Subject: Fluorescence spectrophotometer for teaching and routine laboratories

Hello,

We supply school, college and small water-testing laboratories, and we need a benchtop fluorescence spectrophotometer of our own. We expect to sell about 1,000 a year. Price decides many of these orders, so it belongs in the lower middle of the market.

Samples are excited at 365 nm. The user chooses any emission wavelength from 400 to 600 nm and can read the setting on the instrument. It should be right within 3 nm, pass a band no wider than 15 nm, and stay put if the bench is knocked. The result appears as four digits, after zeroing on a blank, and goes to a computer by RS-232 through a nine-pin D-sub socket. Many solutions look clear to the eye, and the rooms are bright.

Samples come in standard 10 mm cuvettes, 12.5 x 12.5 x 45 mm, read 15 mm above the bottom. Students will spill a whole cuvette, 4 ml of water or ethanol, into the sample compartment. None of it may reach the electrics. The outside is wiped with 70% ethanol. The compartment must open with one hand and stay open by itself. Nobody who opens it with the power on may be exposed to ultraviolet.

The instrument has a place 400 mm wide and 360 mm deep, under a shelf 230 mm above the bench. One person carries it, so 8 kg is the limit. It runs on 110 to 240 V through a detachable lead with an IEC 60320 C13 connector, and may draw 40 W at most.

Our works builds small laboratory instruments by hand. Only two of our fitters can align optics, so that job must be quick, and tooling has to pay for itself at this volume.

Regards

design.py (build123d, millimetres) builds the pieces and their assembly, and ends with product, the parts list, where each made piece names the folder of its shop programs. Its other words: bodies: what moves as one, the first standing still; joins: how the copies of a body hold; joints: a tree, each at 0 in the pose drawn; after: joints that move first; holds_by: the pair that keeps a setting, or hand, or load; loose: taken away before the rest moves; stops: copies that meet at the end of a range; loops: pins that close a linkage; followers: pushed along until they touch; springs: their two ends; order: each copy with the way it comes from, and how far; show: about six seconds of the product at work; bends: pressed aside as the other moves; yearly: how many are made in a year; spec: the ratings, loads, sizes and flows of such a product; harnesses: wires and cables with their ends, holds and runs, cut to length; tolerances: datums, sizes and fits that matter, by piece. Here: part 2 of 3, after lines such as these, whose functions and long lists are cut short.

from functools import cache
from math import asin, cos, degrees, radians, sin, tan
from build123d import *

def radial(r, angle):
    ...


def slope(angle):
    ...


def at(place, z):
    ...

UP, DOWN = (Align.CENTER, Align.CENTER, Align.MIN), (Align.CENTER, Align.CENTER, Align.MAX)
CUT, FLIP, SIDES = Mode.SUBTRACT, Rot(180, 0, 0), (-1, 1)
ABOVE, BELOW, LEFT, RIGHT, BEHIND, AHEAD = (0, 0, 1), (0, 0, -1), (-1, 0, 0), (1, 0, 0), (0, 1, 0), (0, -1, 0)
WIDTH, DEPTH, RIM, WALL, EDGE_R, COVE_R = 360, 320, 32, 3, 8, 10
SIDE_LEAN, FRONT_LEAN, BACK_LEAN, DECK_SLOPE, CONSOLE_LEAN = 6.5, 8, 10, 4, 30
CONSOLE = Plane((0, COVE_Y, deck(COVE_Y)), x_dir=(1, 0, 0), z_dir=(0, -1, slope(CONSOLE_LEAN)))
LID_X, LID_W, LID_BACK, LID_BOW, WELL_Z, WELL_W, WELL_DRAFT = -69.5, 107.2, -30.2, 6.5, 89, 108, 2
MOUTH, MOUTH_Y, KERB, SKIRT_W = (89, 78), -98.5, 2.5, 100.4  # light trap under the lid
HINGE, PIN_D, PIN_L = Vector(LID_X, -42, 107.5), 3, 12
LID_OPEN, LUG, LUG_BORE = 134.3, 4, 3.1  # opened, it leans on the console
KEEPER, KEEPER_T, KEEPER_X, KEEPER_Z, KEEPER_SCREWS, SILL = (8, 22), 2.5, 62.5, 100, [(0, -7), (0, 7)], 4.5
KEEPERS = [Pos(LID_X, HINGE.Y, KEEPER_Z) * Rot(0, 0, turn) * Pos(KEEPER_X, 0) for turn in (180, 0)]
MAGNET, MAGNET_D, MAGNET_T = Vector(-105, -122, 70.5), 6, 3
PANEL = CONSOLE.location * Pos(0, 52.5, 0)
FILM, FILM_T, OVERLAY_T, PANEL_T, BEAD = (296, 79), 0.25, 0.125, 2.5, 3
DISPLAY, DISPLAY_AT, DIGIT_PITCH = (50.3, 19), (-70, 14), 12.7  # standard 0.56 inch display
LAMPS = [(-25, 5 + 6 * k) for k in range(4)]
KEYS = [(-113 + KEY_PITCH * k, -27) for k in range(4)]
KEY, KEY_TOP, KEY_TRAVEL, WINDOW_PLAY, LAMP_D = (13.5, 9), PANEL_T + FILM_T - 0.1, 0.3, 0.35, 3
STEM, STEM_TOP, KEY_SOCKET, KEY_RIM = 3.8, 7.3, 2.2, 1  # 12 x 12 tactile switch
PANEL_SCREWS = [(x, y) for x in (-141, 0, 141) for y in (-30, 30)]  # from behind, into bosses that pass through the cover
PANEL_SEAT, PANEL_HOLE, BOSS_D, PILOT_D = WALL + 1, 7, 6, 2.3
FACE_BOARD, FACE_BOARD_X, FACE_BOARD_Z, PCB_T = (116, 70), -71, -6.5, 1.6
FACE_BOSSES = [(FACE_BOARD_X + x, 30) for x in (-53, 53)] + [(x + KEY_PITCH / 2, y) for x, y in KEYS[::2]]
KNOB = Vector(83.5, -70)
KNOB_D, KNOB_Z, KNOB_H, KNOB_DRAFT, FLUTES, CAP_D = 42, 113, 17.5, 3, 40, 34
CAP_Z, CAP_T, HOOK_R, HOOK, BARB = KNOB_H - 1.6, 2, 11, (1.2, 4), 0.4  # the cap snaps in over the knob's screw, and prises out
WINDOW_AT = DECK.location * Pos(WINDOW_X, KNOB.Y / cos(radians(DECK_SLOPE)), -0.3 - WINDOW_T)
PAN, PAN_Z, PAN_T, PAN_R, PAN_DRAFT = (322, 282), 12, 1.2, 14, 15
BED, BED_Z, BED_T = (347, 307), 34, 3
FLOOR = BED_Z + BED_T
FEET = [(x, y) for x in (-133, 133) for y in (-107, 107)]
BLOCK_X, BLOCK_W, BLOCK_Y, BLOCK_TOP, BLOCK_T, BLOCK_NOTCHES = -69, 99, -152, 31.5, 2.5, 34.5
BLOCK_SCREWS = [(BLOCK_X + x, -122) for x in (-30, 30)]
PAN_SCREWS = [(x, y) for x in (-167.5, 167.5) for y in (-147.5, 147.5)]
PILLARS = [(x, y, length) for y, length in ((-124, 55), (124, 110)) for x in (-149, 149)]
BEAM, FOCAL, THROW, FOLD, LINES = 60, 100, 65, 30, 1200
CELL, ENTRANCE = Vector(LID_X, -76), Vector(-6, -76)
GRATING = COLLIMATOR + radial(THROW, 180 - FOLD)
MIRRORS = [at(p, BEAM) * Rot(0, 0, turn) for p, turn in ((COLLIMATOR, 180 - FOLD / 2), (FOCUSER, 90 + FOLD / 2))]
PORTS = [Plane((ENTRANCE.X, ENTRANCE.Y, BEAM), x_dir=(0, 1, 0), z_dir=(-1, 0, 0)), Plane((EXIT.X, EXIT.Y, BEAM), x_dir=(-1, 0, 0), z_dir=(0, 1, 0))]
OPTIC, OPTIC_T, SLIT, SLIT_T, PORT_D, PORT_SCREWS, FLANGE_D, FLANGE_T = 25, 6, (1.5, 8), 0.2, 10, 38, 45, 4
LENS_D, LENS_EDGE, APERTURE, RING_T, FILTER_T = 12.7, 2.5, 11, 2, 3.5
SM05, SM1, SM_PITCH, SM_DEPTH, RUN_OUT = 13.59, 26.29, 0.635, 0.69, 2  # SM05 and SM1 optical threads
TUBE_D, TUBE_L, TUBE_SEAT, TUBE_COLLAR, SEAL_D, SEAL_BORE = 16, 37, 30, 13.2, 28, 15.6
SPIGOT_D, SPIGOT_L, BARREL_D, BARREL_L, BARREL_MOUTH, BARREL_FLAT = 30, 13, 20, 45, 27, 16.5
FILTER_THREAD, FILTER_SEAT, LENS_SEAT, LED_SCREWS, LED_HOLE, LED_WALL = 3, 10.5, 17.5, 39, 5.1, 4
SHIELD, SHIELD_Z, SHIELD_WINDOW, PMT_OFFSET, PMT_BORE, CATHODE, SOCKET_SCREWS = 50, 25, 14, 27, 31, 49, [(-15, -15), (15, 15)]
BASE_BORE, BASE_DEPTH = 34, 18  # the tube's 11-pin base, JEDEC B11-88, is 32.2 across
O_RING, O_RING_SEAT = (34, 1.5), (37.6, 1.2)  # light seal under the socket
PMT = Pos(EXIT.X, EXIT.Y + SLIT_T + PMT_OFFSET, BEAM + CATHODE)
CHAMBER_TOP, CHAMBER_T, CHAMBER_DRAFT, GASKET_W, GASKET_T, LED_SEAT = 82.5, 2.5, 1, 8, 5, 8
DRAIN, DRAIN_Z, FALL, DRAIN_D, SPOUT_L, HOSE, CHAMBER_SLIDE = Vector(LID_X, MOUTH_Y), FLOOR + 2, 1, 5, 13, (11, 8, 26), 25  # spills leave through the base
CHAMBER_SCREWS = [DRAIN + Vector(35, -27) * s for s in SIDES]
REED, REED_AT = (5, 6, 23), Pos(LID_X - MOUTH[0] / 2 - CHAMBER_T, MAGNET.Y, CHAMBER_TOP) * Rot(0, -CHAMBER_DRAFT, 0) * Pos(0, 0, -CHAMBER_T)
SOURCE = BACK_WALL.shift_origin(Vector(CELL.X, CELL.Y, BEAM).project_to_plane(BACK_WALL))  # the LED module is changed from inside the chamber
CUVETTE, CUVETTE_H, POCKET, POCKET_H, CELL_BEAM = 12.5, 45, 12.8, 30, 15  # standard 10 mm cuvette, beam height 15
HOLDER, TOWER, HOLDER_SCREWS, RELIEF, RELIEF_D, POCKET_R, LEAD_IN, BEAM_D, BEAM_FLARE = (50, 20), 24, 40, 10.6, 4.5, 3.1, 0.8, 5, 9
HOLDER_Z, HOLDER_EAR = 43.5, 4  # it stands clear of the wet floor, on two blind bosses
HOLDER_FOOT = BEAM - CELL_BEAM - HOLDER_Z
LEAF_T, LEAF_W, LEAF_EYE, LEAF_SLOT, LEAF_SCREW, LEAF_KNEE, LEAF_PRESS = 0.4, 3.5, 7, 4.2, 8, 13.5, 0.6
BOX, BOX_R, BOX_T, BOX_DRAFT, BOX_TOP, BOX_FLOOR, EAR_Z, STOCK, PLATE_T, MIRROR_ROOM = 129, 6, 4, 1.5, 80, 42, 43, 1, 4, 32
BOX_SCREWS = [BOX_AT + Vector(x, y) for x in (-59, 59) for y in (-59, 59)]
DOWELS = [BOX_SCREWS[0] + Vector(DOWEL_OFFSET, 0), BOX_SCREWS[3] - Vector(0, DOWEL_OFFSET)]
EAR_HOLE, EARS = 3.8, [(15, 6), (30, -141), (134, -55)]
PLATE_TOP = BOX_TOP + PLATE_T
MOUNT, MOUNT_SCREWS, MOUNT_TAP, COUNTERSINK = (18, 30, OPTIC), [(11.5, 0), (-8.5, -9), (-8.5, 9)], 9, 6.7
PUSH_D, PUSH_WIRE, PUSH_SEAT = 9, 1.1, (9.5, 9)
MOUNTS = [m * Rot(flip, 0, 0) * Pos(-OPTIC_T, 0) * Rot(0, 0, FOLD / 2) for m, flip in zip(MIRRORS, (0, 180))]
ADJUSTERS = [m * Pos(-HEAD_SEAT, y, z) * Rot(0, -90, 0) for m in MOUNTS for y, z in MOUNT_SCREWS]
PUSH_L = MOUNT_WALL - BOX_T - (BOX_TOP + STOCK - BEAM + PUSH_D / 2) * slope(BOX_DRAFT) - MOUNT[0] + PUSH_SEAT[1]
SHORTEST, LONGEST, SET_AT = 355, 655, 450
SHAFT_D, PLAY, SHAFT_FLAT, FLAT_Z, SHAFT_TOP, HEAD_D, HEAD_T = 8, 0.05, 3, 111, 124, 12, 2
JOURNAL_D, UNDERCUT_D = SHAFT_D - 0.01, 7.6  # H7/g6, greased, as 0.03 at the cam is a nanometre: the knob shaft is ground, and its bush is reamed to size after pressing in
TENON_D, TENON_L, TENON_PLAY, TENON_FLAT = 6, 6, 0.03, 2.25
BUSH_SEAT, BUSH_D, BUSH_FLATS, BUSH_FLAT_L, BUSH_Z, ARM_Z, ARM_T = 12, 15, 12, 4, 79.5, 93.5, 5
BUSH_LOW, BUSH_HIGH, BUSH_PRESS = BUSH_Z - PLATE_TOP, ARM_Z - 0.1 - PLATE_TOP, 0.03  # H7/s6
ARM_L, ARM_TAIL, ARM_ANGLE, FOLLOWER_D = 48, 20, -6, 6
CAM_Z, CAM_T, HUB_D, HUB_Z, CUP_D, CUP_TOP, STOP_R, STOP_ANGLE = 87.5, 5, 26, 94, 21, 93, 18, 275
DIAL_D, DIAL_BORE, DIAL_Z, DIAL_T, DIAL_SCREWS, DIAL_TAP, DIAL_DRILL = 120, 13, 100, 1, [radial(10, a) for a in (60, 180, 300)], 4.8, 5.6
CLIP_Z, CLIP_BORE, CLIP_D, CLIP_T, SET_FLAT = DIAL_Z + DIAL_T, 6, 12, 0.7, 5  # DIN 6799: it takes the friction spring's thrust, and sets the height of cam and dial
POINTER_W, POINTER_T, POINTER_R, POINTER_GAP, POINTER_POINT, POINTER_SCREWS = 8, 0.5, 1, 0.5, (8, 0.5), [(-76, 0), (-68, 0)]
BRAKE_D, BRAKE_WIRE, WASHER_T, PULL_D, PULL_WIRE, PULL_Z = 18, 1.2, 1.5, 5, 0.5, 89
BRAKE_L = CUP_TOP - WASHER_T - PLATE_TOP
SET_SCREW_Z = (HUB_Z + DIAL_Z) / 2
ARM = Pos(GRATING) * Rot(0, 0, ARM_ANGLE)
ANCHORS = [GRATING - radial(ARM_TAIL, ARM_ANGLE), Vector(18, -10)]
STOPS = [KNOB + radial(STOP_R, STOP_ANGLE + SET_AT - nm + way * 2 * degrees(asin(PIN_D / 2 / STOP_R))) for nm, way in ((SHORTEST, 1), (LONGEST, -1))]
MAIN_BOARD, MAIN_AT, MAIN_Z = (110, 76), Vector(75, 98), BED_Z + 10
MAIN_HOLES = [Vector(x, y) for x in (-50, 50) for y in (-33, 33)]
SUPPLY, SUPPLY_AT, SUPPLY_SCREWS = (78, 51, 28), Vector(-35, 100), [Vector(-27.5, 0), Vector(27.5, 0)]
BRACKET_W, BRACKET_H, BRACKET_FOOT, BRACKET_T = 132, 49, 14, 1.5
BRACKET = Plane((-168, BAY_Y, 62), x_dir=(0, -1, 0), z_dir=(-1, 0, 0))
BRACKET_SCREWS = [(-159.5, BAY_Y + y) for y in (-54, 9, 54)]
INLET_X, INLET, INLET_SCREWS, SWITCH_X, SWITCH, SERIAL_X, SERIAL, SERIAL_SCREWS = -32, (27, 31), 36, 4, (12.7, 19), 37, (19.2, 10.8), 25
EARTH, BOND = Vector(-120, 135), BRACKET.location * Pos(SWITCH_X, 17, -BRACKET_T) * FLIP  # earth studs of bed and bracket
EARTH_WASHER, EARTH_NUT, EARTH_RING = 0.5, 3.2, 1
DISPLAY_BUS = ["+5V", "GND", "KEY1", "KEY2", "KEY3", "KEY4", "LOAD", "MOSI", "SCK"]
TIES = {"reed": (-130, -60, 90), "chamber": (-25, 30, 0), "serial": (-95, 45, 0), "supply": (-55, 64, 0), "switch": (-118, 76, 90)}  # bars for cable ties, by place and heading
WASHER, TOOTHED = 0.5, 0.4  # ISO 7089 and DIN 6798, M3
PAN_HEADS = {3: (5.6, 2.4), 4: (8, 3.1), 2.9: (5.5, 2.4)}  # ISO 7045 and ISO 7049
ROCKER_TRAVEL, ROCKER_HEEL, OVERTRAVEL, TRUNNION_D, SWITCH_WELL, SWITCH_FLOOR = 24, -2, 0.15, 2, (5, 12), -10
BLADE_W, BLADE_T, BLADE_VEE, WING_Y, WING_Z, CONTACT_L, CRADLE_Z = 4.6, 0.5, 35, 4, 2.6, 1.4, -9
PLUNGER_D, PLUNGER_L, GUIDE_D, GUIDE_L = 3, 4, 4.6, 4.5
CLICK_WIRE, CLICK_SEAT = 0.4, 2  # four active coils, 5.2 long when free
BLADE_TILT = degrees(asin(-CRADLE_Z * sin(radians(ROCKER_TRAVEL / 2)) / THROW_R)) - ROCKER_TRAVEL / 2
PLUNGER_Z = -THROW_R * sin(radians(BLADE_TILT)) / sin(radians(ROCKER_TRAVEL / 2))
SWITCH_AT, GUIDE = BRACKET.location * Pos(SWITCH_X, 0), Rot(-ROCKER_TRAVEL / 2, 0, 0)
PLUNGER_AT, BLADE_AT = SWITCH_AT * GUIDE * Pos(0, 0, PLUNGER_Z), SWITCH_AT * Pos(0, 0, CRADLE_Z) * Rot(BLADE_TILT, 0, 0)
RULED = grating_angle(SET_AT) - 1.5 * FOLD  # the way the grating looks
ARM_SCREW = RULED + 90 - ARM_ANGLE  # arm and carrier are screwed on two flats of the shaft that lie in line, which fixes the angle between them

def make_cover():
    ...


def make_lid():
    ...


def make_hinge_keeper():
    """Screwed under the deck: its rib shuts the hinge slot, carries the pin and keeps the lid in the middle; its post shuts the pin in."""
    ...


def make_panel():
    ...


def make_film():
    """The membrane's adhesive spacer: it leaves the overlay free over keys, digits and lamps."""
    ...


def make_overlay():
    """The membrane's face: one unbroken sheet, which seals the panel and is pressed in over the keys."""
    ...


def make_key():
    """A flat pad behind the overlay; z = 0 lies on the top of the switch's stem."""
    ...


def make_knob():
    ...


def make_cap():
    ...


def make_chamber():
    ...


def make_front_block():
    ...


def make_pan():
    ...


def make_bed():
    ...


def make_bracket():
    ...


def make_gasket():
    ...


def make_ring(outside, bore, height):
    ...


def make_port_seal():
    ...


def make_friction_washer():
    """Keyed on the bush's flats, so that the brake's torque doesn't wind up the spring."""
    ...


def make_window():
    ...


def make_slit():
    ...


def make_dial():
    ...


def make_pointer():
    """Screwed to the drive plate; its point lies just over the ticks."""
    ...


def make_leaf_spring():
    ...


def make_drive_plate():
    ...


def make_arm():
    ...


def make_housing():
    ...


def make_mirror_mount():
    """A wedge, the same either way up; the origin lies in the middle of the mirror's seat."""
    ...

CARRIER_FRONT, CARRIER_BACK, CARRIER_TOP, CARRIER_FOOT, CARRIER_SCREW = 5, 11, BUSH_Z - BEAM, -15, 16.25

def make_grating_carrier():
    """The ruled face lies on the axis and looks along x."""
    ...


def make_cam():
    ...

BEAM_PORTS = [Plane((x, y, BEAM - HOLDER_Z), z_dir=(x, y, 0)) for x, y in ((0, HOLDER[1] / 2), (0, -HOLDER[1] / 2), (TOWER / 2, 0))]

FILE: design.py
def make_cuvette_holder():
    top = HOLDER_FOOT + POCKET_H
    with BuildPart() as holder:
        Box(*HOLDER, HOLDER_EAR, align=UP)
        Box(TOWER, HOLDER[1], top, align=UP)
        with BuildSketch(Plane.XY.offset(top)):
            RectangleRounded(POCKET, POCKET, POCKET_R)
        extrude(amount=-POCKET_H, mode=CUT)
        with BuildSketch(Plane.XY.offset(top - LEAD_IN)):  # lead-in
            RectangleRounded(POCKET, POCKET, POCKET_R)
        extrude(amount=LEAD_IN, taper=-45, mode=CUT)
        with GridLocations(RELIEF, RELIEF, 2, 2):  # reliefs for the cuvette's corners, which also drain the pocket
            Hole(RELIEF_D / 2)
        with GridLocations(HOLDER_SCREWS, 0, 2, 1):
            Hole(1.7)
        with Locations((-TOWER / 2, 0, LEAF_KNEE - 1)):
            Box(TOWER, LEAF_SLOT, top, align=UP, mode=CUT)
        with Locations(*BEAM_PORTS):
            CounterSinkHole(BEAM_D / 2, BEAM_FLARE / 2, 8, 90)
        with Locations((0, 0, LEAF_SCREW)):
            Cylinder(1.5, TOWER, rotation=(0, -90, 0), align=UP, mode=CUT)
    return holder.part


def make_shield():
    """The tube hangs in it from z = 0, its cathode behind the window."""
    height = BEAM + CATHODE - SHIELD_Z
    with BuildPart() as shield:
        with Locations((0, SHIELD / 2 - PMT_OFFSET)):
            Box(SHIELD, SHIELD, height, align=DOWN)
        CounterBoreHole(PMT_BORE / 2, BASE_BORE / 2, BASE_DEPTH, height - 3)
        Hole(O_RING_SEAT[0] / 2, O_RING_SEAT[1])
        with Locations(*SOCKET_SCREWS):
            Hole(1.5, 7)
            Hole(1.25, 10)
        with Locations(Plane.XZ.offset(PMT_OFFSET)), Locations((0, -CATHODE)):
            Hole(SHIELD_WINDOW / 2, PMT_OFFSET)
            with GridLocations(PORT_SCREWS, 0, 2, 1):
                Hole(2.25, SHIELD)
    return shield.part


@cache
def turned(*profile):
    """A piece of revolution about z, from (diameter, z) corners."""
    with BuildPart() as piece:
        with BuildSketch(Plane.XZ):
            Polygon(*[(d / 2, z) for d, z in profile], align=None)
        revolve(axis=Axis.Z)
    return piece.part


def make_bush():
    low, high, seat = BUSH_LOW, BUSH_HIGH, BUSH_SEAT + BUSH_PRESS
    with BuildPart() as bush:
        add(turned((SHAFT_D + 0.6, low), (seat - 0.6, low), (seat, low + 0.3), (seat, 0), (BUSH_D, 0), (BUSH_D, high - 0.3), (BUSH_D - 0.6, high), (SHAFT_D, high), (SHAFT_D, low + 0.3)))
        with Locations((0, 0, high)), GridLocations(0, BUSH_FLATS + BUSH_D, 1, 2):
            Box(BUSH_D, BUSH_D, BUSH_FLAT_L, align=DOWN, mode=CUT)
    return bush.part


def make_grating_shaft():
    d, tenon, top = SHAFT_D - PLAY, TENON_D - TENON_PLAY, ARM_Z + ARM_T - BUSH_Z
    with BuildPart() as shaft:
        add(turned((0, -TENON_L), (tenon - 0.8, -TENON_L), (tenon, 0.4 - TENON_L), (tenon, 0), (d, 0), (d, top - 0.5), (d - 1, top), (0, top)))
        with Locations((SHAFT_FLAT, 0, top), (TENON_FLAT, 0, -TENON_L)):
            Box(SHAFT_D, SHAFT_D, 2 * SET_FLAT, align=(Align.MIN, Align.CENTER, Align.CENTER), mode=CUT)
    return shaft.part


def make_knob_shaft():
    d, top, groove = JOURNAL_D, SHAFT_TOP - BUSH_Z, make_ring(CLIP_D, CLIP_BORE, CLIP_T + PLAY)
    with BuildPart() as shaft:
        add(turned((0, -HEAD_T), (HEAD_D, -HEAD_T), (HEAD_D, 0), (d, 0), (d, top - 0.5), (d - 1, top), (0, top)))
        with Locations((SHAFT_FLAT, 0, FLAT_Z - BUSH_Z)):
            Box(SHAFT_D, SHAFT_D, top, align=(Align.MIN, Align.CENTER, Align.MIN), mode=CUT)
        with Locations((SHAFT_FLAT, 0, SET_SCREW_Z - BUSH_Z)):
            Box(SHAFT_D, SHAFT_D, SET_FLAT, align=(Align.MIN, Align.CENTER, Align.CENTER), mode=CUT)
        with Locations((0, 0, CLIP_Z - PLAY - BUSH_Z)):
            add(groove, mode=CUT)
        add(make_ring(HEAD_D, UNDERCUT_D, CLIP_T + PLAY), mode=CUT)
        with Locations((0, 0, top)):
            Hole(1.5, 7)
            Hole(1.25, 10)
    return shaft.part


def make_lens_tube():
    with BuildPart() as tube:
        add(turned((APERTURE, 0), (FLANGE_D, 0), (FLANGE_D, FLANGE_T), (SEAL_D, FLANGE_T), (SEAL_D, TUBE_COLLAR), (TUBE_D, TUBE_COLLAR), (TUBE_D, TUBE_L), (SM05, TUBE_L),
                   (SM05, TUBE_SEAT + RUN_OUT), (SM05 - SM_DEPTH, TUBE_SEAT + RUN_OUT), (SM05 - SM_DEPTH, TUBE_SEAT), (APERTURE, TUBE_SEAT)))
        with GridLocations(PORT_SCREWS, 0, 2, 1):
            Hole(2.25)
    return tube.part


def make_led_barrel():
    """Its flange bears on the chamber's inner wall, at z = 0; a flat clears the floor."""
    with BuildPart() as barrel:
        add(turned((BARREL_MOUTH, -FLANGE_T), (FLANGE_D, -FLANGE_T), (FLANGE_D, 0), (SPIGOT_D, 0), (SPIGOT_D, SPIGOT_L - 0.5), (SPIGOT_D - 1, SPIGOT_L), (BARREL_D, SPIGOT_L), (BARREL_D, BARREL_L),
                   (LED_HOLE, BARREL_L), (LED_HOLE, BARREL_L - LED_WALL), (APERTURE, BARREL_L - LED_WALL), (APERTURE, LENS_SEAT), (SM05 - SM_DEPTH, LENS_SEAT), (SM05 - SM_DEPTH, LENS_SEAT - RUN_OUT),
                   (SM05, LENS_SEAT - RUN_OUT), (SM05, FILTER_SEAT), (SM1 - SM_DEPTH, FILTER_SEAT), (SM1 - SM_DEPTH, FILTER_SEAT - RUN_OUT), (SM1, FILTER_SEAT - RUN_OUT), (SM1, FILTER_THREAD), (BARREL_MOUTH, FILTER_THREAD)))
        split(bisect_by=Plane.XZ.offset(-BARREL_FLAT))
        with GridLocations(LED_SCREWS, 0, 2, 1):
            Hole(1.7)
    return barrel.part


def make_friction_spring():
    return make_ring(BRAKE_D, BRAKE_D - 2 * BRAKE_WIRE, BRAKE_L)


def make_mirror_spring():
    return make_ring(PUSH_D, PUSH_D - 2 * PUSH_WIRE, PUSH_L)


PULL = ANCHORS[1] - ANCHORS[0]
PULL_L = PULL.length - PIN_D


def make_return_spring():
    return make_ring(PULL_D, PULL_D - 2 * PULL_WIRE, PULL_L)


def make_board(size, holes):
    with BuildPart() as board:
        with BuildSketch():
            RectangleRounded(*size, 2)
            with Locations(*holes):
                Circle(1.6, mode=CUT)
        extrude(amount=PCB_T)
    return board.part


def make_main_board():
    return make_board(MAIN_BOARD, MAIN_HOLES)


def make_display_board():
    return make_board(FACE_BOARD, [(x - FACE_BOARD_X, y) for x, y in FACE_BOSSES])


# ---------------------------------------------------------------- bought parts

@cache
def make_screw(d, length):
    head, high = PAN_HEADS[d]
    return turned((0, -length), (d, -length), (d, 0), (head, 0), (head, high / 2), (0.6 * head, high), (0, high))


def make_cap_screw(d, head, length):
    return turned((0, -length), (d, -length), (d, 0), (head, 0), (head, d), (0, d))


def make_set_screw(d, length):
    return Cylinder(d / 2, length, align=DOWN)


def make_clip():
    with BuildPart() as clip:
        add(make_ring(CLIP_D, CLIP_BORE, CLIP_T))
        Box(CLIP_D, 5.26, CLIP_T, align=(Align.MIN, Align.CENTER, Align.MIN), mode=CUT)
    return clip.part


def make_insert(d, length):
    return turned((d, 0), (d + 1, 0), (d + 1, -length), (d, -length))


def make_pin(d, length):
    return turned((0, 0), (d - 0.6, 0), (d, 0.3), (d, length - 0.3), (d - 0.6, length), (0, length))


@cache
def make_hexagon(flats, length, bore, depth, stud=0, stud_length=0):
    """A nut, a pillar or a jack post: tapped from z = 0, with a stud on top."""
    with BuildPart() as part:
        with BuildSketch():
            RegularPolygon(flats / 2, 6, major_radius=False)
        extrude(amount=length)
        Hole(bore / 2, depth)
        if stud:
            with Locations((0, 0, length)):
                Cylinder(stud / 2, stud_length, align=UP)
    return part.part


def make_optic(radius=0):
    with BuildPart() as optic:
        with Locations((-OPTIC_T, 0)):
            Box(OPTIC_T + bool(radius), OPTIC, OPTIC, align=(Align.MIN, Align.CENTER, Align.CENTER))
        if radius:
            with Locations((radius, 0)):
                Sphere(radius, mode=CUT)
    return optic.part


def make_lens():
    with BuildPart() as lens:
        with BuildSketch(Plane.XZ):
            with BuildLine():
                r = APERTURE / 2 - 0.1
                RadiusArc((0, -1.1), (r, 0), -13.8)
                Polyline((r, 0), (LENS_D / 2, 0), (LENS_D / 2, LENS_EDGE), (r, LENS_EDGE))
                RadiusArc((r, LENS_EDGE), (0, LENS_EDGE + 1.1), -13.8)
                Line((0, LENS_EDGE + 1.1), (0, -1.1))
            make_face()
        revolve(axis=Axis.Z)
    return lens.part


@cache
def make_led(d, dome, leads):
    with BuildPart() as led:
        Cylinder(d / 2, dome, align=UP)
        fillet(led.edges().group_by(Axis.Z)[-1], d / 2 - 0.1)
        Cylinder(d / 2 + 0.4, 1, align=UP)
        Box(3, 0.5, leads, align=DOWN)
    return led.part


def make_cuvette():
    with BuildPart() as cuvette:
        Box(CUVETTE, CUVETTE, CUVETTE_H, align=UP)
        offset(amount=-1.25, openings=cuvette.faces().sort_by(Axis.Z)[-1])
    return cuvette.part


def make_socket():
    with BuildPart() as socket:
        with BuildSketch():
            RectangleRounded(40, 40, 3)
            with Locations(*SOCKET_SCREWS):
                Circle(1.7, mode=CUT)
        extrude(amount=3)
        Cylinder(16, 26, align=UP)
        Hole(9.5, 11)
    return socket.part


def make_display():
    with BuildPart() as display:
        with Locations((0, 0, 1)):
            Box(*DISPLAY, 8, align=UP)
        with GridLocations(0, 15.24, 1, 2):
            Box(13.2, 0.5, 1, align=UP)
        with BuildSketch(Plane.XY.offset(9)):
            with GridLocations(DIGIT_PITCH, 0, 4, 1):
                with Locations(*[(y * slope(8), y) for y in (-6.4, 0, 6.4)]):
                    SlotOverall(5.2, 1.3)
                with Locations(*[(x + y * slope(8), y) for x in (-3.3, 3.3) for y in (-3.2, 3.2)]):
                    SlotOverall(5.4, 1.3, rotation=82)
                with Locations((4.9, -6.4)):
                    Circle(0.75)
        extrude(amount=-0.5, mode=CUT)
    return display.part


@cache
def make_key_switch():
    with BuildPart() as switch:
        Box(12, 12, 3.5, align=UP)
        with Locations((0, 0, 3.5)):
            Hole(3.55, 1.5 + KEY_TRAVEL)
    return switch.part


@cache
def make_key_plunger():
    with BuildPart() as plunger:
        with Locations((0, 0, 2)):
            Cylinder(3.5, 2.3, align=UP)
            Box(STEM, STEM, STEM_TOP - 2, align=UP)
    return plunger.part


def make_reed():
    with BuildPart() as reed:
        Box(*REED, align=(Align.MAX, Align.CENTER, Align.MAX))
    return reed.part


def make_supply():
    with BuildPart() as supply:
        Box(*SUPPLY, align=UP)
        with Locations((-SUPPLY[0] / 2, 0)):
            Box(14, 42, 18, align=(Align.MAX, Align.CENTER, Align.MIN))  # terminal block
        with Locations(*SUPPLY_SCREWS):
            Hole(1.5, 5)
    return supply.part


def make_inlet():
    with BuildPart() as inlet:
        with BuildSketch():
            RectangleRounded(44, 34, 6)
            with GridLocations(INLET_SCREWS, 0, 2, 1):
                Circle(1.7, mode=CUT)
        extrude(amount=3)
        with BuildSketch():
            RectangleRounded(*INLET, 1)
        extrude(amount=-18)
        with BuildSketch(Plane.XY.offset(3)):
            Polygon((-12.2, -3), (12.2, -3), (12.2, 8.5), (7.5, 13.3), (-7.5, 13.3), (-12.2, 8.5), align=None)
        extrude(amount=-17, mode=CUT)
        with Locations((-7, 3, -14), (7, 3, -14), (0, 7, -14)):
            Box(2, 4, 15, align=UP)
        with Locations((0, -10, 3)):
            Box(23, 9, 1, align=UP)  # fuse drawer
    return inlet.part


def make_switch():
    with BuildPart() as switch:
        Box(15, 21, 2, align=UP)
        with BuildSketch():
            RectangleRounded(*SWITCH, 0.5)
        extrude(amount=-11)
        with BuildSketch(Plane.YZ):  # barbs behind the bracket
            for s in SIDES:
                Polygon((s * SWITCH[1] / 2, -BRACKET_T), (s * (SWITCH[1] / 2 + 0.7), -BRACKET_T), (s * SWITCH[1] / 2, -7), align=None)
        extrude(amount=3, both=True)
        with Locations((0, 0, 2)):
            Box(10.4, 17, 2 - ROCKER_HEEL + OVERTRAVEL, align=DOWN, mode=CUT)
            Box(*SWITCH_WELL, 2 - SWITCH_FLOOR, align=DOWN, mode=CUT)
        Cylinder(TRUNNION_D / 2 + 0.05, SWITCH[0], rotation=(0, 90, 0), mode=CUT)
        with BuildSketch(Plane((0, 0, CRADLE_Z), x_dir=BEHIND, z_dir=RIGHT)):
            floor, lip = SWITCH_FLOOR - CRADLE_Z, radial(1, 30)
            near, far = (Vector(y, WING_Z).rotate(Axis.Z, -BLADE_TILT) for y in (WING_Y - CONTACT_L, WING_Y))
            Polygon((0, floor), (lip.X, floor), lip, (0, 0), align=None)
            Polygon((near.X, floor), (far.X, floor), far, near, align=None)
            mirror(about=Plane.YZ)
        extrude(amount=SWITCH_WELL[0] / 2, both=True)
    return switch.part


def make_rocker():
    with BuildPart() as rocker:
        with BuildSketch(Plane.YZ):
            Polygon(Vector(-7, ROCKER_HEEL).rotate(Axis.Z, -ROCKER_TRAVEL), (7, ROCKER_HEEL), (7, 2), (0, 3), (-6.2, 5), align=None)
        extrude(amount=5.15, both=True)
        Cylinder(TRUNNION_D / 2, SWITCH[0] - 0.3, rotation=(0, 90, 0))
        with Locations(GUIDE * Pos(0, 0, -GUIDE_L)):
            Cylinder(GUIDE_D / 2, GUIDE_L, align=UP)
            Cylinder(PLUNGER_D / 2 + 0.05, GUIDE_L + CLICK_SEAT, align=UP, mode=CUT)
    return rocker.part


def make_rocker_spring():
    return make_ring(PLUNGER_D, PLUNGER_D - 2 * CLICK_WIRE, CLICK_SEAT - PLUNGER_Z - PLUNGER_L)


def make_rocker_plunger():
    with BuildPart() as plunger:
        Cylinder(PLUNGER_D / 2, PLUNGER_L, align=UP)
        Sphere(PLUNGER_D / 2)
    return plunger.part


def make_contact_blade():
    """It rocks on the edge of its vee; one wing closes on the fixed contact."""
    root, top = BLADE_T / sin(radians(BLADE_VEE)), WING_Z + BLADE_T
    with BuildPart() as blade:
        with BuildSketch(Plane.YZ):
            Polygon((0, 0), (WING_Z * slope(BLADE_VEE), WING_Z), (WING_Y, WING_Z), (WING_Y, top), ((top - root) * slope(BLADE_VEE), top), (0, root), align=None)
            mirror(about=Plane.YZ)
        extrude(amount=BLADE_W / 2, both=True)
    return blade.part


def make_serial_socket():
    with BuildPart() as socket:
        with BuildSketch(Plane.XY.offset(-BRACKET_T)):
            RectangleRounded(31, 12.5, 1)
            with GridLocations(SERIAL_SCREWS, 0, 2, 1):
                Circle(1.5, mode=CUT)
        extrude(amount=-4)
        with BuildSketch(Plane.XY.offset(-BRACKET_T)) as shell:
            Trapezoid(17.4, 7.9, 80, rotation=180)
            fillet(shell.vertices(), 2)
            with Locations(*[(1.385 * k, 1.42 * (-1) ** k) for k in range(-4, 5)]):
                Circle(0.55, mode=CUT)
        extrude(amount=6)
    return socket.part


def pair(frame, pitch, z=0):
    return [frame * Pos(s * pitch / 2, 0, z) for s in SIDES]


if __name__ == "__main__":
    m3x6, m3x10, m4x6, m4x10, nut, pin = make_screw(3, 6), make_screw(3, 10), make_screw(4, 6), make_screw(4, 10), make_hexagon(5.5, 2.4, 3, 3), make_pin(PIN_D, 8)
    lens, lens_ring, bush, slit, mount, mirror_glass = make_lens(), make_ring(SM05, APERTURE, RING_T), make_bush(), make_slit(), make_mirror_mount(), make_optic(2 * FOCAL)
    keeper, washer, toothed, m3x8 = make_hinge_keeper(), make_ring(7, 3.2, WASHER), make_ring(6, 3.2, TOOTHED), make_screw(3, 8)
    dowel, toothed_m4, nut_m4 = make_pin(PIN_D, PIN_L), make_ring(8, 4.3, EARTH_WASHER), make_hexagon(7, EARTH_NUT, 4, 4)
    anchor = turned((0, -4), (3, -4), (3, 4.5), (1.5, 4.5), (1.5, 5.5), (3, 5.5), (3, 8), (0, 8))
    cell, source, wall, entry, leave = at(CELL, HOLDER_Z), SOURCE.location, BRACKET.location, PORTS[0].location, PORTS[1].location
    ruled, keys = at(GRATING, BEAM) * Rot(0, 0, RULED), [PANEL * Pos(*p, FACE_BOARD_Z) for p in KEYS]
    earth, stack = at(EARTH, FLOOR), EARTH_WASHER + EARTH_NUT + EARTH_RING
    assembly = Compound(children=[
        Pos(0, 0, BED_Z) * make_bed(),  # Bed-1
        make_pan(),  # Pan-1
        *[at(p, BED_Z - PAN_T) * FLIP * toothed for p in PAN_SCREWS],  # Pan washer
        *[at(p, BED_Z - PAN_T - TOOTHED) * FLIP * m3x6 for p in PAN_SCREWS],  # Pan screw
        *[at(p, PAN_Z + PAN_T) * turned((4, -0.9), (5.4, -0.9), (5.4, 0), (7.9, 0), (7.9, 2), (4, 2)) for p in FEET + BLOCK_SCREWS],  # Clinch nut
        *[at(p, 0) * turned((10, 0), (20, 0), (24, PAN_Z), (4.5, PAN_Z), (4.5, 6), (10, 6)) for p in FEET],  # Foot
        *[at(p, 6) * FLIP * m4x10 for p in FEET],  # Foot screw
        make_front_block(),  # Front block-1
        *[at(p, PAN_Z - BLOCK_T) * FLIP * m4x6 for p in BLOCK_SCREWS],  # Block screw
        make_housing(),  # Housing-1
        *[at(p, EAR_Z) * m3x10 for p in EARS],  # Housing screw
        *[m * mount for m in MOUNTS],  # Mirror mount
        *[m * mirror_glass for m in MIRRORS],  # Mirror
        *[m * Pos(PUSH_SEAT[1] - MOUNT[0], 0) * Rot(0, -90, 0) * make_mirror_spring() for m in MOUNTS],  # Mirror spring
        *[p * turned((0, -16), (3, -16), (3, -1.86), (COUNTERSINK, 0), (0, 0)) for p in ADJUSTERS],  # Mount screw, nylon patch
        *[at(p, BOX_TOP - PIN_L / 2) * dowel for p in DOWELS],  # Plate dowel
        *[port * slit for port in (entry, leave)],  # Slit
        entry * Pos(0, 0, SLIT_T) * make_lens_tube(),  # Lens tube-1
        *[p * m4x10 for p in pair(entry, PORT_SCREWS, SLIT_T + FLANGE_T)],  # Tube screw
        entry * Pos(0, 0, SLIT_T + TUBE_SEAT) * lens,  # Lens-1
        entry * Pos(0, 0, SLIT_T + TUBE_SEAT + LENS_EDGE) * lens_ring,  # Lens ring-1
        PMT * make_shield(),  # Shield-1
        *[p * toothed_m4 for p in pair(leave, PORT_SCREWS, SLIT_T + SHIELD)],  # Shield washer
        *[p * make_cap_screw(4, 7, 60) for p in pair(leave, PORT_SCREWS, SLIT_T + SHIELD + EARTH_WASHER)],  # Shield screw
        PMT * Pos(0, 0, -O_RING_SEAT[1] / 2) * Torus(sum(O_RING) / 2, O_RING[1] / 2),  # Socket O-ring-1
        PMT * turned((0, -79), (20, -79), (28.5, -74), (28.5, -14), (32.2, -14), (32.2, 0), (19, 0), (19, 11), (0, 11)),
        PMT * make_socket(),  # Tube socket-1
        *[PMT * Pos(*p, 3) * m3x8 for p in SOCKET_SCREWS],  # Socket screw
        Pos(0, 0, BOX_TOP) * make_drive_plate(),  # Drive plate-1
        *[at(p, PLATE_TOP) * m3x10 for p in BOX_SCREWS],  # Plate screw
        *[at(p, PLATE_TOP) * bush for p in (KNOB, GRATING)],  # Bush
        *[at(p, CAM_Z - 8.8) * pin for p in STOPS],  # Stop pin
        at(KNOB + radial(STOP_R, STOP_ANGLE), CAM_Z + CAM_T - 8) * pin,  # Stop pin-3
        at(KNOB, BUSH_Z) * make_knob_shaft(),  # Knob shaft-1
        at(KNOB, PLATE_TOP) * make_friction_spring(),  # Friction spring-1
        at(KNOB, CUP_TOP - WASHER_T) * make_friction_washer(),  # Friction washer-1
        at(KNOB, CAM_Z) * make_cam(),  # Cam-1
        at(KNOB, CLIP_Z) * make_clip(),  # Cam clip-1
        at(KNOB, SET_SCREW_Z) * Rot(0, 90, 0) * Pos(0, 0, SHAFT_FLAT + 8) * make_set_screw(4, 8),  # Cam set screw, thread lock-1
        at(KNOB, DIAL_Z) * make_dial(),  # Dial-1
        *[at(KNOB + p, DIAL_Z + DIAL_T) * make_screw(3, 5) for p in DIAL_SCREWS],  # Dial screw, thread lock
        at(KNOB, PLATE_TOP) * make_pointer(),  # Pointer-1
        *[at(KNOB + p, PLATE_TOP + POINTER_T) * make_screw(3, 5) for p in POINTER_SCREWS],  # Pointer screw
        ruled * make_grating_carrier(),  # Grating carrier-1
        ruled * make_optic(),  # Grating-1
        at(GRATING, BUSH_Z) * Rot(0, 0, RULED + 90) * make_grating_shaft(),  # Grating shaft-1
        ruled * Pos(0, TENON_FLAT + 8, CARRIER_SCREW) * Rot(-90, 0, 0) * make_set_screw(3, 8),  # Carrier set screw, thread lock-1
        ARM * Pos(0, 0, ARM_Z) * make_arm(),  # Arm-1
        ARM * Rot(0, 0, ARM_SCREW) * Pos(SHAFT_FLAT + 5, 0, ARM_Z + ARM_T / 2) * Rot(0, 90, 0) * make_set_screw(3, 5),  # Arm set screw, thread lock-1
        ARM * Pos(ARM_L, 0, ARM_Z + ARM_T - 12) * make_pin(FOLLOWER_D, 12),  # Follower pin-1
        at(ANCHORS[0], 2 * PULL_Z - PLATE_TOP) * FLIP * anchor,  # Spring anchor-1
        at(ANCHORS[1], PLATE_TOP) * anchor,  # Spring anchor-2
        at(ANCHORS[0], PULL_Z) * Plane((0, 0, 0), z_dir=PULL).offset(PIN_D / 2).location * make_return_spring(),  # Return spring-1
        make_chamber(),  # Chamber-1
        *[at(p, HOLDER_Z) * washer for p in CHAMBER_SCREWS],  # Chamber washer
        *[at(p, HOLDER_Z + WASHER) * m3x10 for p in CHAMBER_SCREWS],  # Chamber screw
        at(DRAIN, BED_Z - HOSE[2]) * make_ring(*HOSE),  # Drain hose-1
        Pos(LID_X, MOUTH_Y, CHAMBER_TOP) * make_gasket(),  # Gasket-1
        entry * Pos(0, 0, SLIT_T + TUBE_COLLAR) * make_port_seal(),  # Port seal-1
        REED_AT * make_reed(),  # Reed switch-1
        cell * make_cuvette_holder(),  # Cuvette holder-1
        *[p * m3x8 for p in pair(cell, HOLDER_SCREWS, HOLDER_EAR)],  # Holder screw
        cell * make_leaf_spring(),  # Leaf spring-1
        cell * Pos(-TOWER / 2 - LEAF_T, 0, LEAF_SCREW) * Rot(0, -90, 0) * make_screw(3, 5),  # Leaf screw-1
        cell * Pos((POCKET - CUVETTE) / 2, 0, HOLDER_FOOT) * make_cuvette(),  # Cuvette-1
        *[p * make_insert(3, 4) for p in pair(source, LED_SCREWS, LED_SEAT) + pair(cell, HOLDER_SCREWS)],  # Chamber insert
        source * make_led_barrel(),  # LED barrel-1
        *[p * FLIP * make_cap_screw(3, 5.5, 12) for p in pair(source, LED_SCREWS, -FLANGE_T)],  # Barrel screw
        source * Pos(0, 0, BARREL_L + 1) * FLIP * make_led(5, 8.6, 4),  # Source LED-1
        source * Pos(0, 0, LENS_SEAT - LENS_EDGE) * lens,  # Lens-2
        source * Pos(0, 0, LENS_SEAT - LENS_EDGE - RING_T) * lens_ring,  # Lens ring-2
        source * Pos(0, 0, FILTER_SEAT) * Cylinder(OPTIC / 2, FILTER_T, align=DOWN),  # Filter-1
        source * Pos(0, 0, FILTER_SEAT - FILTER_T - RING_T) * make_ring(SM1, 22.9, RING_T),  # Filter ring-1
        *[at(MAIN_AT + p, BED_Z) * make_ring(4.2, 3, MAIN_Z - BED_Z) for p in MAIN_HOLES],  # Standoff
        at(MAIN_AT, MAIN_Z) * make_main_board(),  # Main board-1
        *[at(MAIN_AT + p, MAIN_Z + PCB_T) * m3x6 for p in MAIN_HOLES],  # Board screw
        at(SUPPLY_AT, FLOOR) * make_supply(),  # Power supply-1
        *[at(SUPPLY_AT + p, BED_Z) * FLIP * m3x6 for p in SUPPLY_SCREWS],  # Supply screw
        *[p * Cylinder(2, 12, align=UP) for p in (at(EARTH, BED_Z), BOND * Pos(0, 0, -BRACKET_T))],  # Earth stud
        *[p * Pos(0, 0, z) * toothed_m4 for p, z in ((earth, 0), (earth, stack), (BOND, 0), (BOND, stack + EARTH_RING))],  # Earth washer
        *[p * Pos(0, 0, z + EARTH_WASHER) * nut_m4 for p, z in ((earth, 0), (earth, stack), (BOND, EARTH_RING), (BOND, stack + EARTH_RING))],  # Earth nut
        make_bracket(),  # Bracket-1

        *[at(p, FLOOR + BRACKET_T) * m3x6 for p in BRACKET_SCREWS],  # Bracket screw
        wall * Pos(INLET_X, 0) * make_inlet(),  # Mains inlet-1
        *[p * m3x8 for p in pair(wall * Pos(INLET_X, 0), INLET_SCREWS, 3)],  # Inlet screw
        *[p * FLIP * toothed for p in pair(wall * Pos(INLET_X, 0), INLET_SCREWS, -BRACKET_T)],  # Inlet washer
        *[p * FLIP * Rot(0, 0, 30) * nut for p in pair(wall * Pos(INLET_X, 0), INLET_SCREWS, -BRACKET_T - TOOTHED)],  # Inlet nut
        SWITCH_AT * make_switch(),  # Mains switch-1
        SWITCH_AT * make_rocker(),  # Rocker-1
        PLUNGER_AT * Pos(0, 0, PLUNGER_L) * make_rocker_spring(),  # Rocker spring-1
        PLUNGER_AT * make_rocker_plunger(),  # Rocker plunger-1
        BLADE_AT * make_contact_blade(),  # Contact blade-1
        wall * Pos(SERIAL_X, 0) * make_serial_socket(),  # Serial socket-1
        *[p * FLIP * make_hexagon(4.75, 4.8, 2.85, 4, 3, 5) for p in pair(wall * Pos(SERIAL_X, 0), SERIAL_SCREWS, 4.8)],  # Jack post
        make_cover(),  # Cover-1
        *[at((x, y), FLOOR + length) * FLIP * make_insert(4, 6) for x, y, length in PILLARS],  # Cover insert
        *[at((x, y), FLOOR) * make_hexagon(7, length, 4, 10, 4, 6) for x, y, length in PILLARS[:2]],  # Front pillar
        *[at((x, y), FLOOR) * make_hexagon(7, length, 4, 10, 4, 6) for x, y, length in PILLARS[2:]],  # Rear pillar
        *[at(p[:2], BED_Z) * FLIP * m4x10 for p in PILLARS],  # Cover screw
        WINDOW_AT * make_window(),  # Window-1
        Pos(LID_X, 0) * make_lid(),  # Lid-1
        *[Pos(HINGE) * Rot(0, 90 * s, 0) * Pos(0, 0, (LID_W - PIN_L) / 2) * dowel for s in SIDES],  # Hinge pin
        *[k * keeper for k in KEEPERS],  # Hinge keeper
        *[k * Pos(*p, -KEEPER_T) * FLIP * make_screw(2.9, 9.5) for k in KEEPERS for p in KEEPER_SCREWS],  # Keeper screw
        Pos(MAGNET) * Cylinder(MAGNET_D / 2, MAGNET_T, align=UP),  # Magnet-1
        PANEL * make_panel(),  # Panel-1
        *[PANEL * Pos(*p, -PANEL_SEAT) * FLIP * make_ring(12, 3.2, 1) for p in PANEL_SCREWS],  # Panel washer
        *[PANEL * Pos(*p, -PANEL_SEAT - 1) * FLIP * make_screw(2.9, 6.5) for p in PANEL_SCREWS],  # Panel screw
        PANEL * Pos(0, 0, PANEL_T) * make_film(),  # Film-1
        PANEL * Pos(0, 0, PANEL_T + FILM_T) * make_overlay(),  # Overlay-1
        PANEL * Pos(FACE_BOARD_X, 0, FACE_BOARD_Z - PCB_T) * make_display_board(),  # Display board-1
        *[PANEL * Pos(*p, FACE_BOARD_Z - PCB_T) * FLIP * make_screw(2.9, 9.5) for p in FACE_BOSSES],  # Display screw
        PANEL * Pos(*DISPLAY_AT, FACE_BOARD_Z) * make_display(),  # LED display-1
        *[PANEL * Pos(*p, FACE_BOARD_Z + 4) * make_led(3, 5.16, 4) for p in LAMPS],  # Mode lamp
        *[k * make_key_switch() for k in keys],  # Key switch
        *[k * make_key_plunger() for k in keys],  # Key plunger
        *[k * Pos(0, 0, STEM_TOP) * make_key() for k in keys],  # Key
        at(KNOB, KNOB_Z) * make_knob(),  # Knob-1
        at(KNOB, SHAFT_TOP + 2) * m3x8,  # Knob screw, nylon patch-1
        at(KNOB, KNOB_Z + CAP_Z) * make_cap(),  # Knob cap-1
    ])


def made(name, material, finish, **more):
    return {name: {"folder": name.lower().replace(" ", "_"), "material": material, "finish": finish, **more}}


def bought(name, unit, finish, material, grams, **more):
    return {name: {"bought": unit, "finish": finish, "material": material, "grams": grams, **more}}


def thread(male, d, pitch, start, end):
    return {"male": male, "d": d, "pitch": pitch, "from": start, "to": end}


def copies(name, count):
    return [f"{name}-{k + 1}" for k in range(count)]


def put(names, way, travel):
    return {"put": [names] if isinstance(names, str) else names, "from": list(way), "travel": travel}


def earth_nut(k, way):
    return [put(f"Earth {part}-{k}", way, 15) for part in ("washer", "nut")]


def point(place, z=None):
    return [*Vector(place)][:2] + [z] if z is not None else list(place.position)


def act(name, joint, start, end, grip, place, by, curve):
    return {"act": name, "joint": joint, "from": start, "to": end, "grip": grip, "at": place, "hold": "Bed-1", "by": by, "curve": curve, "source": "worked"}


def plug(board, ref):
    return {"board": f"{board} board-1", "ref": ref}


def ends(copy, by, out, **pins):
    """Single wire ends on one part."""
    return {"on": copy, "by": by, "at": list(sum(map(Vector, pins.values()), Vector()) / len(pins)), "out": list(out), "pins": {name: list(p) for name, p in pins.items()}}


def tie(name):
    x, y, heading = TIES[name]
    return {"tie": "Bed-1", "at": [x, y, FLOOR + 2], "along": list(radial(1, heading))}


def on_bracket(x, y, depth):
    return point(BRACKET.location * Pos(x, y, -depth))


def terminal(k):
    return point(SUPPLY_AT + Vector(-SUPPLY[0] / 2 - 14, 7.62 * (2 - k)), FLOOR + 11)


WHITE, BLACK, ANODISED, ALUMINIUM = "#f0ebe3 plastic", "#2a2a2c plastic", "black anodised aluminium", "aluminium 6061-T6"
OUT = CONSOLE.z_dir
STANDARD = {"ISO7045 M3x5": ["Leaf screw", "Dial screw, thread lock", "Pointer screw"], "ISO7045 M3x6": ["Board screw", "Supply screw", "Bracket screw", "Pan screw"],
            "ISO7045 M3x8": ["Socket screw", "Knob screw, nylon patch", "Inlet screw", "Holder screw"], "ISO7045 M3x10": ["Plate screw", "Chamber screw", "Housing screw"],
            "ISO7045 M4x6": ["Block screw"], "ISO7045 M4x10": ["Foot screw", "Tube screw", "Cover screw"], "ISO4762 M3x12": ["Barrel screw"], "ISO4762 M4x60": ["Shield screw"],
            "ISO10642 M3x16": ["Mount screw, nylon patch"], "TAPPING 2.9x6.5": ["Panel screw"], "TAPPING 2.9x9.5": ["Display screw", "Keeper screw"],
            "ISO4026 M3x5": ["Arm set screw, thread lock"], "ISO4026 M3x8": ["Carrier set screw, thread lock"], "ISO4026 M4x8": ["Cam set screw, thread lock"], "DIN6799 6": ["Cam clip"],
            "ISO4032 M3": ["Inlet nut"], "ISO4032 M4": ["Earth nut"], "CLINCH M4": ["Clinch nut"], "STANDOFF M3x10": ["Standoff"], "STUD M4x12": ["Earth stud"], "ISO2338 3x12": ["Plate dowel"],
            "INSERT M3x4": ["Chamber insert"], "INSERT M4x6": ["Cover insert"], "MAGNET 6x3": ["Magnet"], "NYLON M3": ["Chamber washer"], "ORING 34x1.5": ["Socket O-ring"]}
ROCKER_SWITCH = "rocker switch 250 V 6 A, snap-in, 4 N"
KNOB_TRAVEL = [SHORTEST - SET_AT, LONGEST - SET_AT]
LID_GRIP, KNOB_GRIP, CUVETTE_GRIP = [LID_X, -DEPTH / 2 + 2.5, WELL_Z + 2], point(KNOB + Vector(KNOB_D / 2 - 0.5, 0), KNOB_Z + KNOB_H / 2), point(CELL, HOLDER_Z + HOLDER_FOOT + CUVETTE_H - 5)
LID_WEIGHT, CUVETTE_DRAG = [[0, 0.28], [45, 0.22], [90, 0.02], [LID_OPEN, -0.19]], [[0, 1.2], [25, 1.2], [29, 0.06], [190, 0.06]]
ACTS = [
    act("switch on", "power", 0, ROCKER_TRAVEL, "Rocker-1", on_bracket(SWITCH_X, -5, -4.6), ["Rocker spring-1", ["Rocker plunger-1", "Contact blade-1"]],
        [[0, 4], [6, 2.2], [12, 0.7], [15, 0], [ROCKER_TRAVEL, -1.7]]),
    act("set the wavelength", "wavelength", 0, KNOB_TRAVEL[1], "Knob-1", KNOB_GRIP, ["Friction spring-1", ["Friction washer-1", "Cam-1"], "Return spring-1"], [[0, 100], [3, 85], [KNOB_TRAVEL[1], 90]]),
    act("open the lid", "lid", 0, LID_OPEN, "Lid-1", LID_GRIP, ["weight"], LID_WEIGHT),
    act("put the cuvette in", "cuvette", 190, 0, "Cuvette-1", CUVETTE_GRIP, [["Leaf spring-1", "Cuvette-1"]], [[190, -0.06], [29, -0.06], [26, 1.5], [25, 1.1], [0, 1.1]]),
    act("close the lid", "lid", LID_OPEN, 0, "Lid-1", LID_GRIP, ["weight"], [[angle, -force] for angle, force in LID_WEIGHT[::-1]]),
    act("key press", "key 2", 0, KEY_TRAVEL, "Key-2", point(PANEL * Pos(*KEYS[1], KEY_TOP)), ["bought snap dome", "membrane"], [[0, 0.2], [0.2, 2.8], [0.25, 2.6], [KEY_TRAVEL, 3.6]]),
    act("take the cuvette out", "cuvette", 0, 190, "Cuvette-1", CUVETTE_GRIP, [["Leaf spring-1", "Cuvette-1"]], CUVETTE_DRAG),
]
LED_PLUG = [-90, 10, 52]
HARNESSES = [
    {"name": "Earth lead", "after": "Earth washer-3",  # alone under the first nut of its stud
     "ends": {"inlet": ends("Mains inlet-1", "spade 4.8", RIGHT, PE=on_bracket(INLET_X, 8, 18)),
              "stud": {"on": "Earth stud-2", "by": "ring M4", "at": point(BOND * Pos(0, 0, EARTH_WASHER)), "out": list(BEHIND), "row": list(RIGHT)}},
     "runs": [["inlet", 75, [-135, 90, 86], "stud"]], "wires": [["PE", "inlet.PE", "stud.1", "0.75 mm2 green-yellow"]]},
    {"name": "Mains",
     "ends": {"inlet": ends("Mains inlet-1", "spade 4.8", RIGHT, L=on_bracket(INLET_X + 7, -2, 18), N=on_bracket(INLET_X - 7, -2, 18)),
              "switch": ends("Mains switch-1", "spade 4.8", RIGHT, A=on_bracket(SWITCH_X, 4, 11), B=on_bracket(SWITCH_X, -4, 11)),
              "supply": ends("Power supply-1", "ferrule", LEFT, L=terminal(0), N=terminal(1), PE=terminal(2)),
              "earth": {"on": "Earth stud-1", "by": "ring M4", "at": point(EARTH, FLOOR + EARTH_WASHER + EARTH_NUT), "out": list(AHEAD), "row": list(ABOVE)},
              "bond": {"on": "Earth stud-2", "by": "ring M4", "at": point(BOND * Pos(0, 0, EARTH_WASHER + EARTH_RING + EARTH_NUT)), "out": list(ABOVE), "row": list(RIGHT)}},
     "holds": {"y": {"at": [-118, 100, 58], "along": list(RIGHT)}, "tie": tie("switch")},  # sleeved and tied, a spade that comes off the switch cannot reach the serial socket
     "runs": [["inlet", 24, "y"], {"via": ["switch", 52, "tie", 45, "y"], "cover": "sleeve"}, ["y", 30, "supply"], ["y", 32, "earth"], ["bond", 85, [-145, 70, 95], "y"]],
     "wires": [["L", "inlet.L", "switch.A", "0.75 mm2 brown", 0.3], ["L switched", "switch.B", "supply.L", "0.75 mm2 brown", 0.3], ["N", "inlet.N", "supply.N", "0.75 mm2 blue", 0.3],
               *[["PE", a, b, "0.75 mm2 green-yellow"] for a, b in (("bond.1", "earth.1"), ("earth.1", "supply.PE"))]]},
    {"name": "Supply",
     "ends": {"supply": ends("Power supply-1", "ferrule", LEFT, minus=terminal(3), plus=terminal(4)), "main": plug("Main", "J1")}, "holds": {"tie": tie("supply")},
     "runs": [{"via": ["supply", 70, [-98, 72, 44], "tie", 145, [8, 72, 50], [14, 112, 70], "main"], "cover": "twisted"}],
     "wires": [["VIN", "supply.plus", "main.1", "AWG22 red", 0.4], ["GND", "supply.minus", "main.2", "AWG22 black", 0.4]]},
    {"name": "Serial",
     "ends": {"port": ends("Serial socket-1", "solder", RIGHT, **{f"p{n}": on_bracket(SERIAL_X + 2.77 * (3 - n), 1.42, BRACKET_T + 4) for n in (2, 3, 5)}), "main": plug("Main", "J2")},
     "holds": {"tie": tie("serial")}, "runs": [{"via": ["port", 80, "tie", 180, [0, 52, 48], [20, 90, 74], "main"], "cover": "sleeve"}],
     "wires": [["RS_TX", "main.1", "port.p2", "AWG26 orange"], ["GND", "main.2", "port.p5", "AWG26 black"], ["RS_RX", "main.3", "port.p3", "AWG26 yellow"]]},
    {"name": "Chamber",
     "ends": {"reed": ends("Reed switch-1", "lead", BELOW, **{pin: point(REED_AT * Pos(-REED[0] / 2, s, -REED[2])) for pin, s in zip("AB", SIDES)}),
              "led": {"by": "JST SM 2", "at": LED_PLUG, "out": list(LEFT), "row": list(BEHIND), "mates": "LED.plug"}, "main": plug("Main", "J4")},
     "holds": {"side": tie("reed"), "y": {"at": [-55, 28, 44], "along": list(RIGHT)}, "tie": tie("chamber")},
     "runs": [["reed", 80, "side", 160, [-125, 20, 42], "y"], ["led", 140, [-125, 8, 72], [-100, 20, 78], "y"], ["y", 32, "tie", 105, [18, 55, 66], "main"]],
     "wires": [["+15V", "main.1", "reed.A", "AWG26 white", 0.1], ["SAFE", "main.2", "reed.B", "AWG26 white", 0.1], ["LED_A", "main.3", "led.1", "AWG26 red", 0.02], ["LED_K", "main.4", "led.2", "AWG26 black", 0.02]]},
    {"name": "LED",  # its plug follows the module through the port into the chamber
     "ends": {"led": ends("Source LED-1", "solder", SOURCE.z_dir, **{pin: point(SOURCE.location * Pos(1.27 * s, 0, BARREL_L + 5)) for pin, s in zip("AK", SIDES)}),
              "plug": {"by": "JST SM 2", "at": LED_PLUG, "out": list(RIGHT), "row": list(BEHIND), "mates": "Chamber.led"}},
     "runs": [["led", 35, "plug"]], "wires": [["LED_A", "plug.1", "led.A", "AWG26 red", 0.02], ["LED_K", "plug.2", "led.K", "AWG26 black", 0.02]]},
    {"name": "Tube supply",
     "ends": {"tube": ends("Tube socket-1", "lead", BEHIND, **{pin: point(PMT * Pos(1.5 * k, 16, 10)) for k, pin in enumerate(("plus", "minus", "set"), -1)}), "main": plug("Main", "J5")},
     "runs": [{"via": ["tube", 90, "main"], "cover": "twisted"}],
     "wires": [["TUBE", "main.1", "tube.plus", "AWG26 red", 0.06], ["GND", "main.2", "tube.minus", "AWG26 black", 0.06], ["HV_SET", "main.3", "tube.set", "AWG26 white"]]},
    {"name": "Anode", "ends": {"tube": ends("Tube socket-1", "lead", BEHIND, core=point(PMT * Pos(-0.6, 16, 20)), screen=point(PMT * Pos(0.6, 16, 20))), "main": plug("Main", "J6")},
     "runs": [["tube", 115, "main"]], "cables": [{"kind": "2x0.14 screened cable", "d": 2.8, "from": "tube", "to": "main", "cores": [["ANODE", "core", "1", "white"], ["GND", "screen", "2", "black"]]}]},
    {"name": "Display", "after": "Overlay-1", "ends": {"main": plug("Main", "J3"), "panel": plug("Display", "J1")},  # taped down the cover's back wall; its free end lets the cover be laid on its back behind the bed
     "holds": {name: {"by": "tape", "on": "Cover-1", "at": [x, DEPTH / 2 - (z - RIM) * slope(BACK_LEAN) - WALL - 2.3, z], "along": list(LEFT)} for name, x, z in (("low", 50, 75), ("high", -70, 135))},
     "runs": [{"via": ["main", 230, [85, 85, 115], [115, 120, 105], "low", 145, "high", 135, "panel"], "cover": "grey sleeve"}],
     "wires": [[net, f"main.{n}", f"panel.{n}", "AWG26 " + {"+5V": "red", "GND": "black"}.get(net, "white"), 0.1] for n, net in enumerate(DISPLAY_BUS, 1)]},
]

product = {
    "name": "Benchtop fluorescence spectrophotometer",
    "yearly": 1000,
    "pieces": {
        **made("Cover", "ABS V0", WHITE),  # its kerb and the floor of its well are painted black
        **made("Lid", "ABS", WHITE, inside="black paint"), **made("Panel", "ABS", WHITE), **made("Key", "ABS", WHITE),
        **made("Hinge keeper", "ABS", WHITE), **made("Knob", "ABS", "#f8f6f2 plastic"), **made("Knob cap", "ABS", "#f8f6f2 plastic"), **made("Chamber", "ABS", BLACK), **made("Front block", "ABS", "#3a3838 plastic"),
        **made("Film", "PET", "#4a99c9 plastic"), **made("Overlay", "PET", "clear", flexible=True), **made("Window", "PET", "clear"),
        **made("Gasket", "foam", "black foam"), **made("Port seal", "foam", "black foam"),
        **made("Pan", "steel DC01", "black paint"), **made("Bed", "steel DC01", "black paint"), **made("Bracket", "steel DC01", "black paint"),
        **made("Housing", "aluminium A356", "black paint"), **made("Drive plate", "aluminium 5052-H32", ANODISED), **made("Arm", "aluminium 5052-H32", ANODISED),
        **made("Dial", "aluminium 5052-H32", "#22303c paint"), **made("Slit", "stainless steel 304", "blackened steel"), **made("Friction washer", "acetal (POM)", "white plastic"),
        **made("Mirror mount", ALUMINIUM, ANODISED), **made("Grating carrier", ALUMINIUM, ANODISED), **made("Cuvette holder", ALUMINIUM, ANODISED), **made("Shield", ALUMINIUM, ANODISED),
        **made("Lens tube", ALUMINIUM, ANODISED, threads=[thread(False, SM05, SM_PITCH, [0, 0, TUBE_L], [0, 0, TUBE_SEAT + RUN_OUT])]),
        **made("LED barrel", ALUMINIUM, ANODISED, threads=[thread(False, SM1, SM_PITCH, [0, 0, FILTER_THREAD], [0, 0, FILTER_SEAT - RUN_OUT]), thread(False, SM05, SM_PITCH, [0, 0, FILTER_SEAT], [0, 0, LENS_SEAT - RUN_OUT])]),
        **made("Cam", "brass C360", "brass"), **made("Bush", "phosphor bronze", "bronze"),
        **made("Knob shaft", "stainless steel 303", "stainless steel"), **made("Grating shaft", "stainless steel 303", "stainless steel"),
        **made("Leaf spring", "stainless spring steel 301", "stainless steel", flexible=True), **made("Pointer", "stainless steel 304", "stainless steel"),
        **made("Friction spring", "spring steel", "steel"), **made("Mirror spring", "spring steel", "steel"), **made("Return spring", "stainless steel 304", "stainless steel"),
        **made("Main board", "FR4", "green plastic"), **made("Display board", "FR4", "green plastic"),
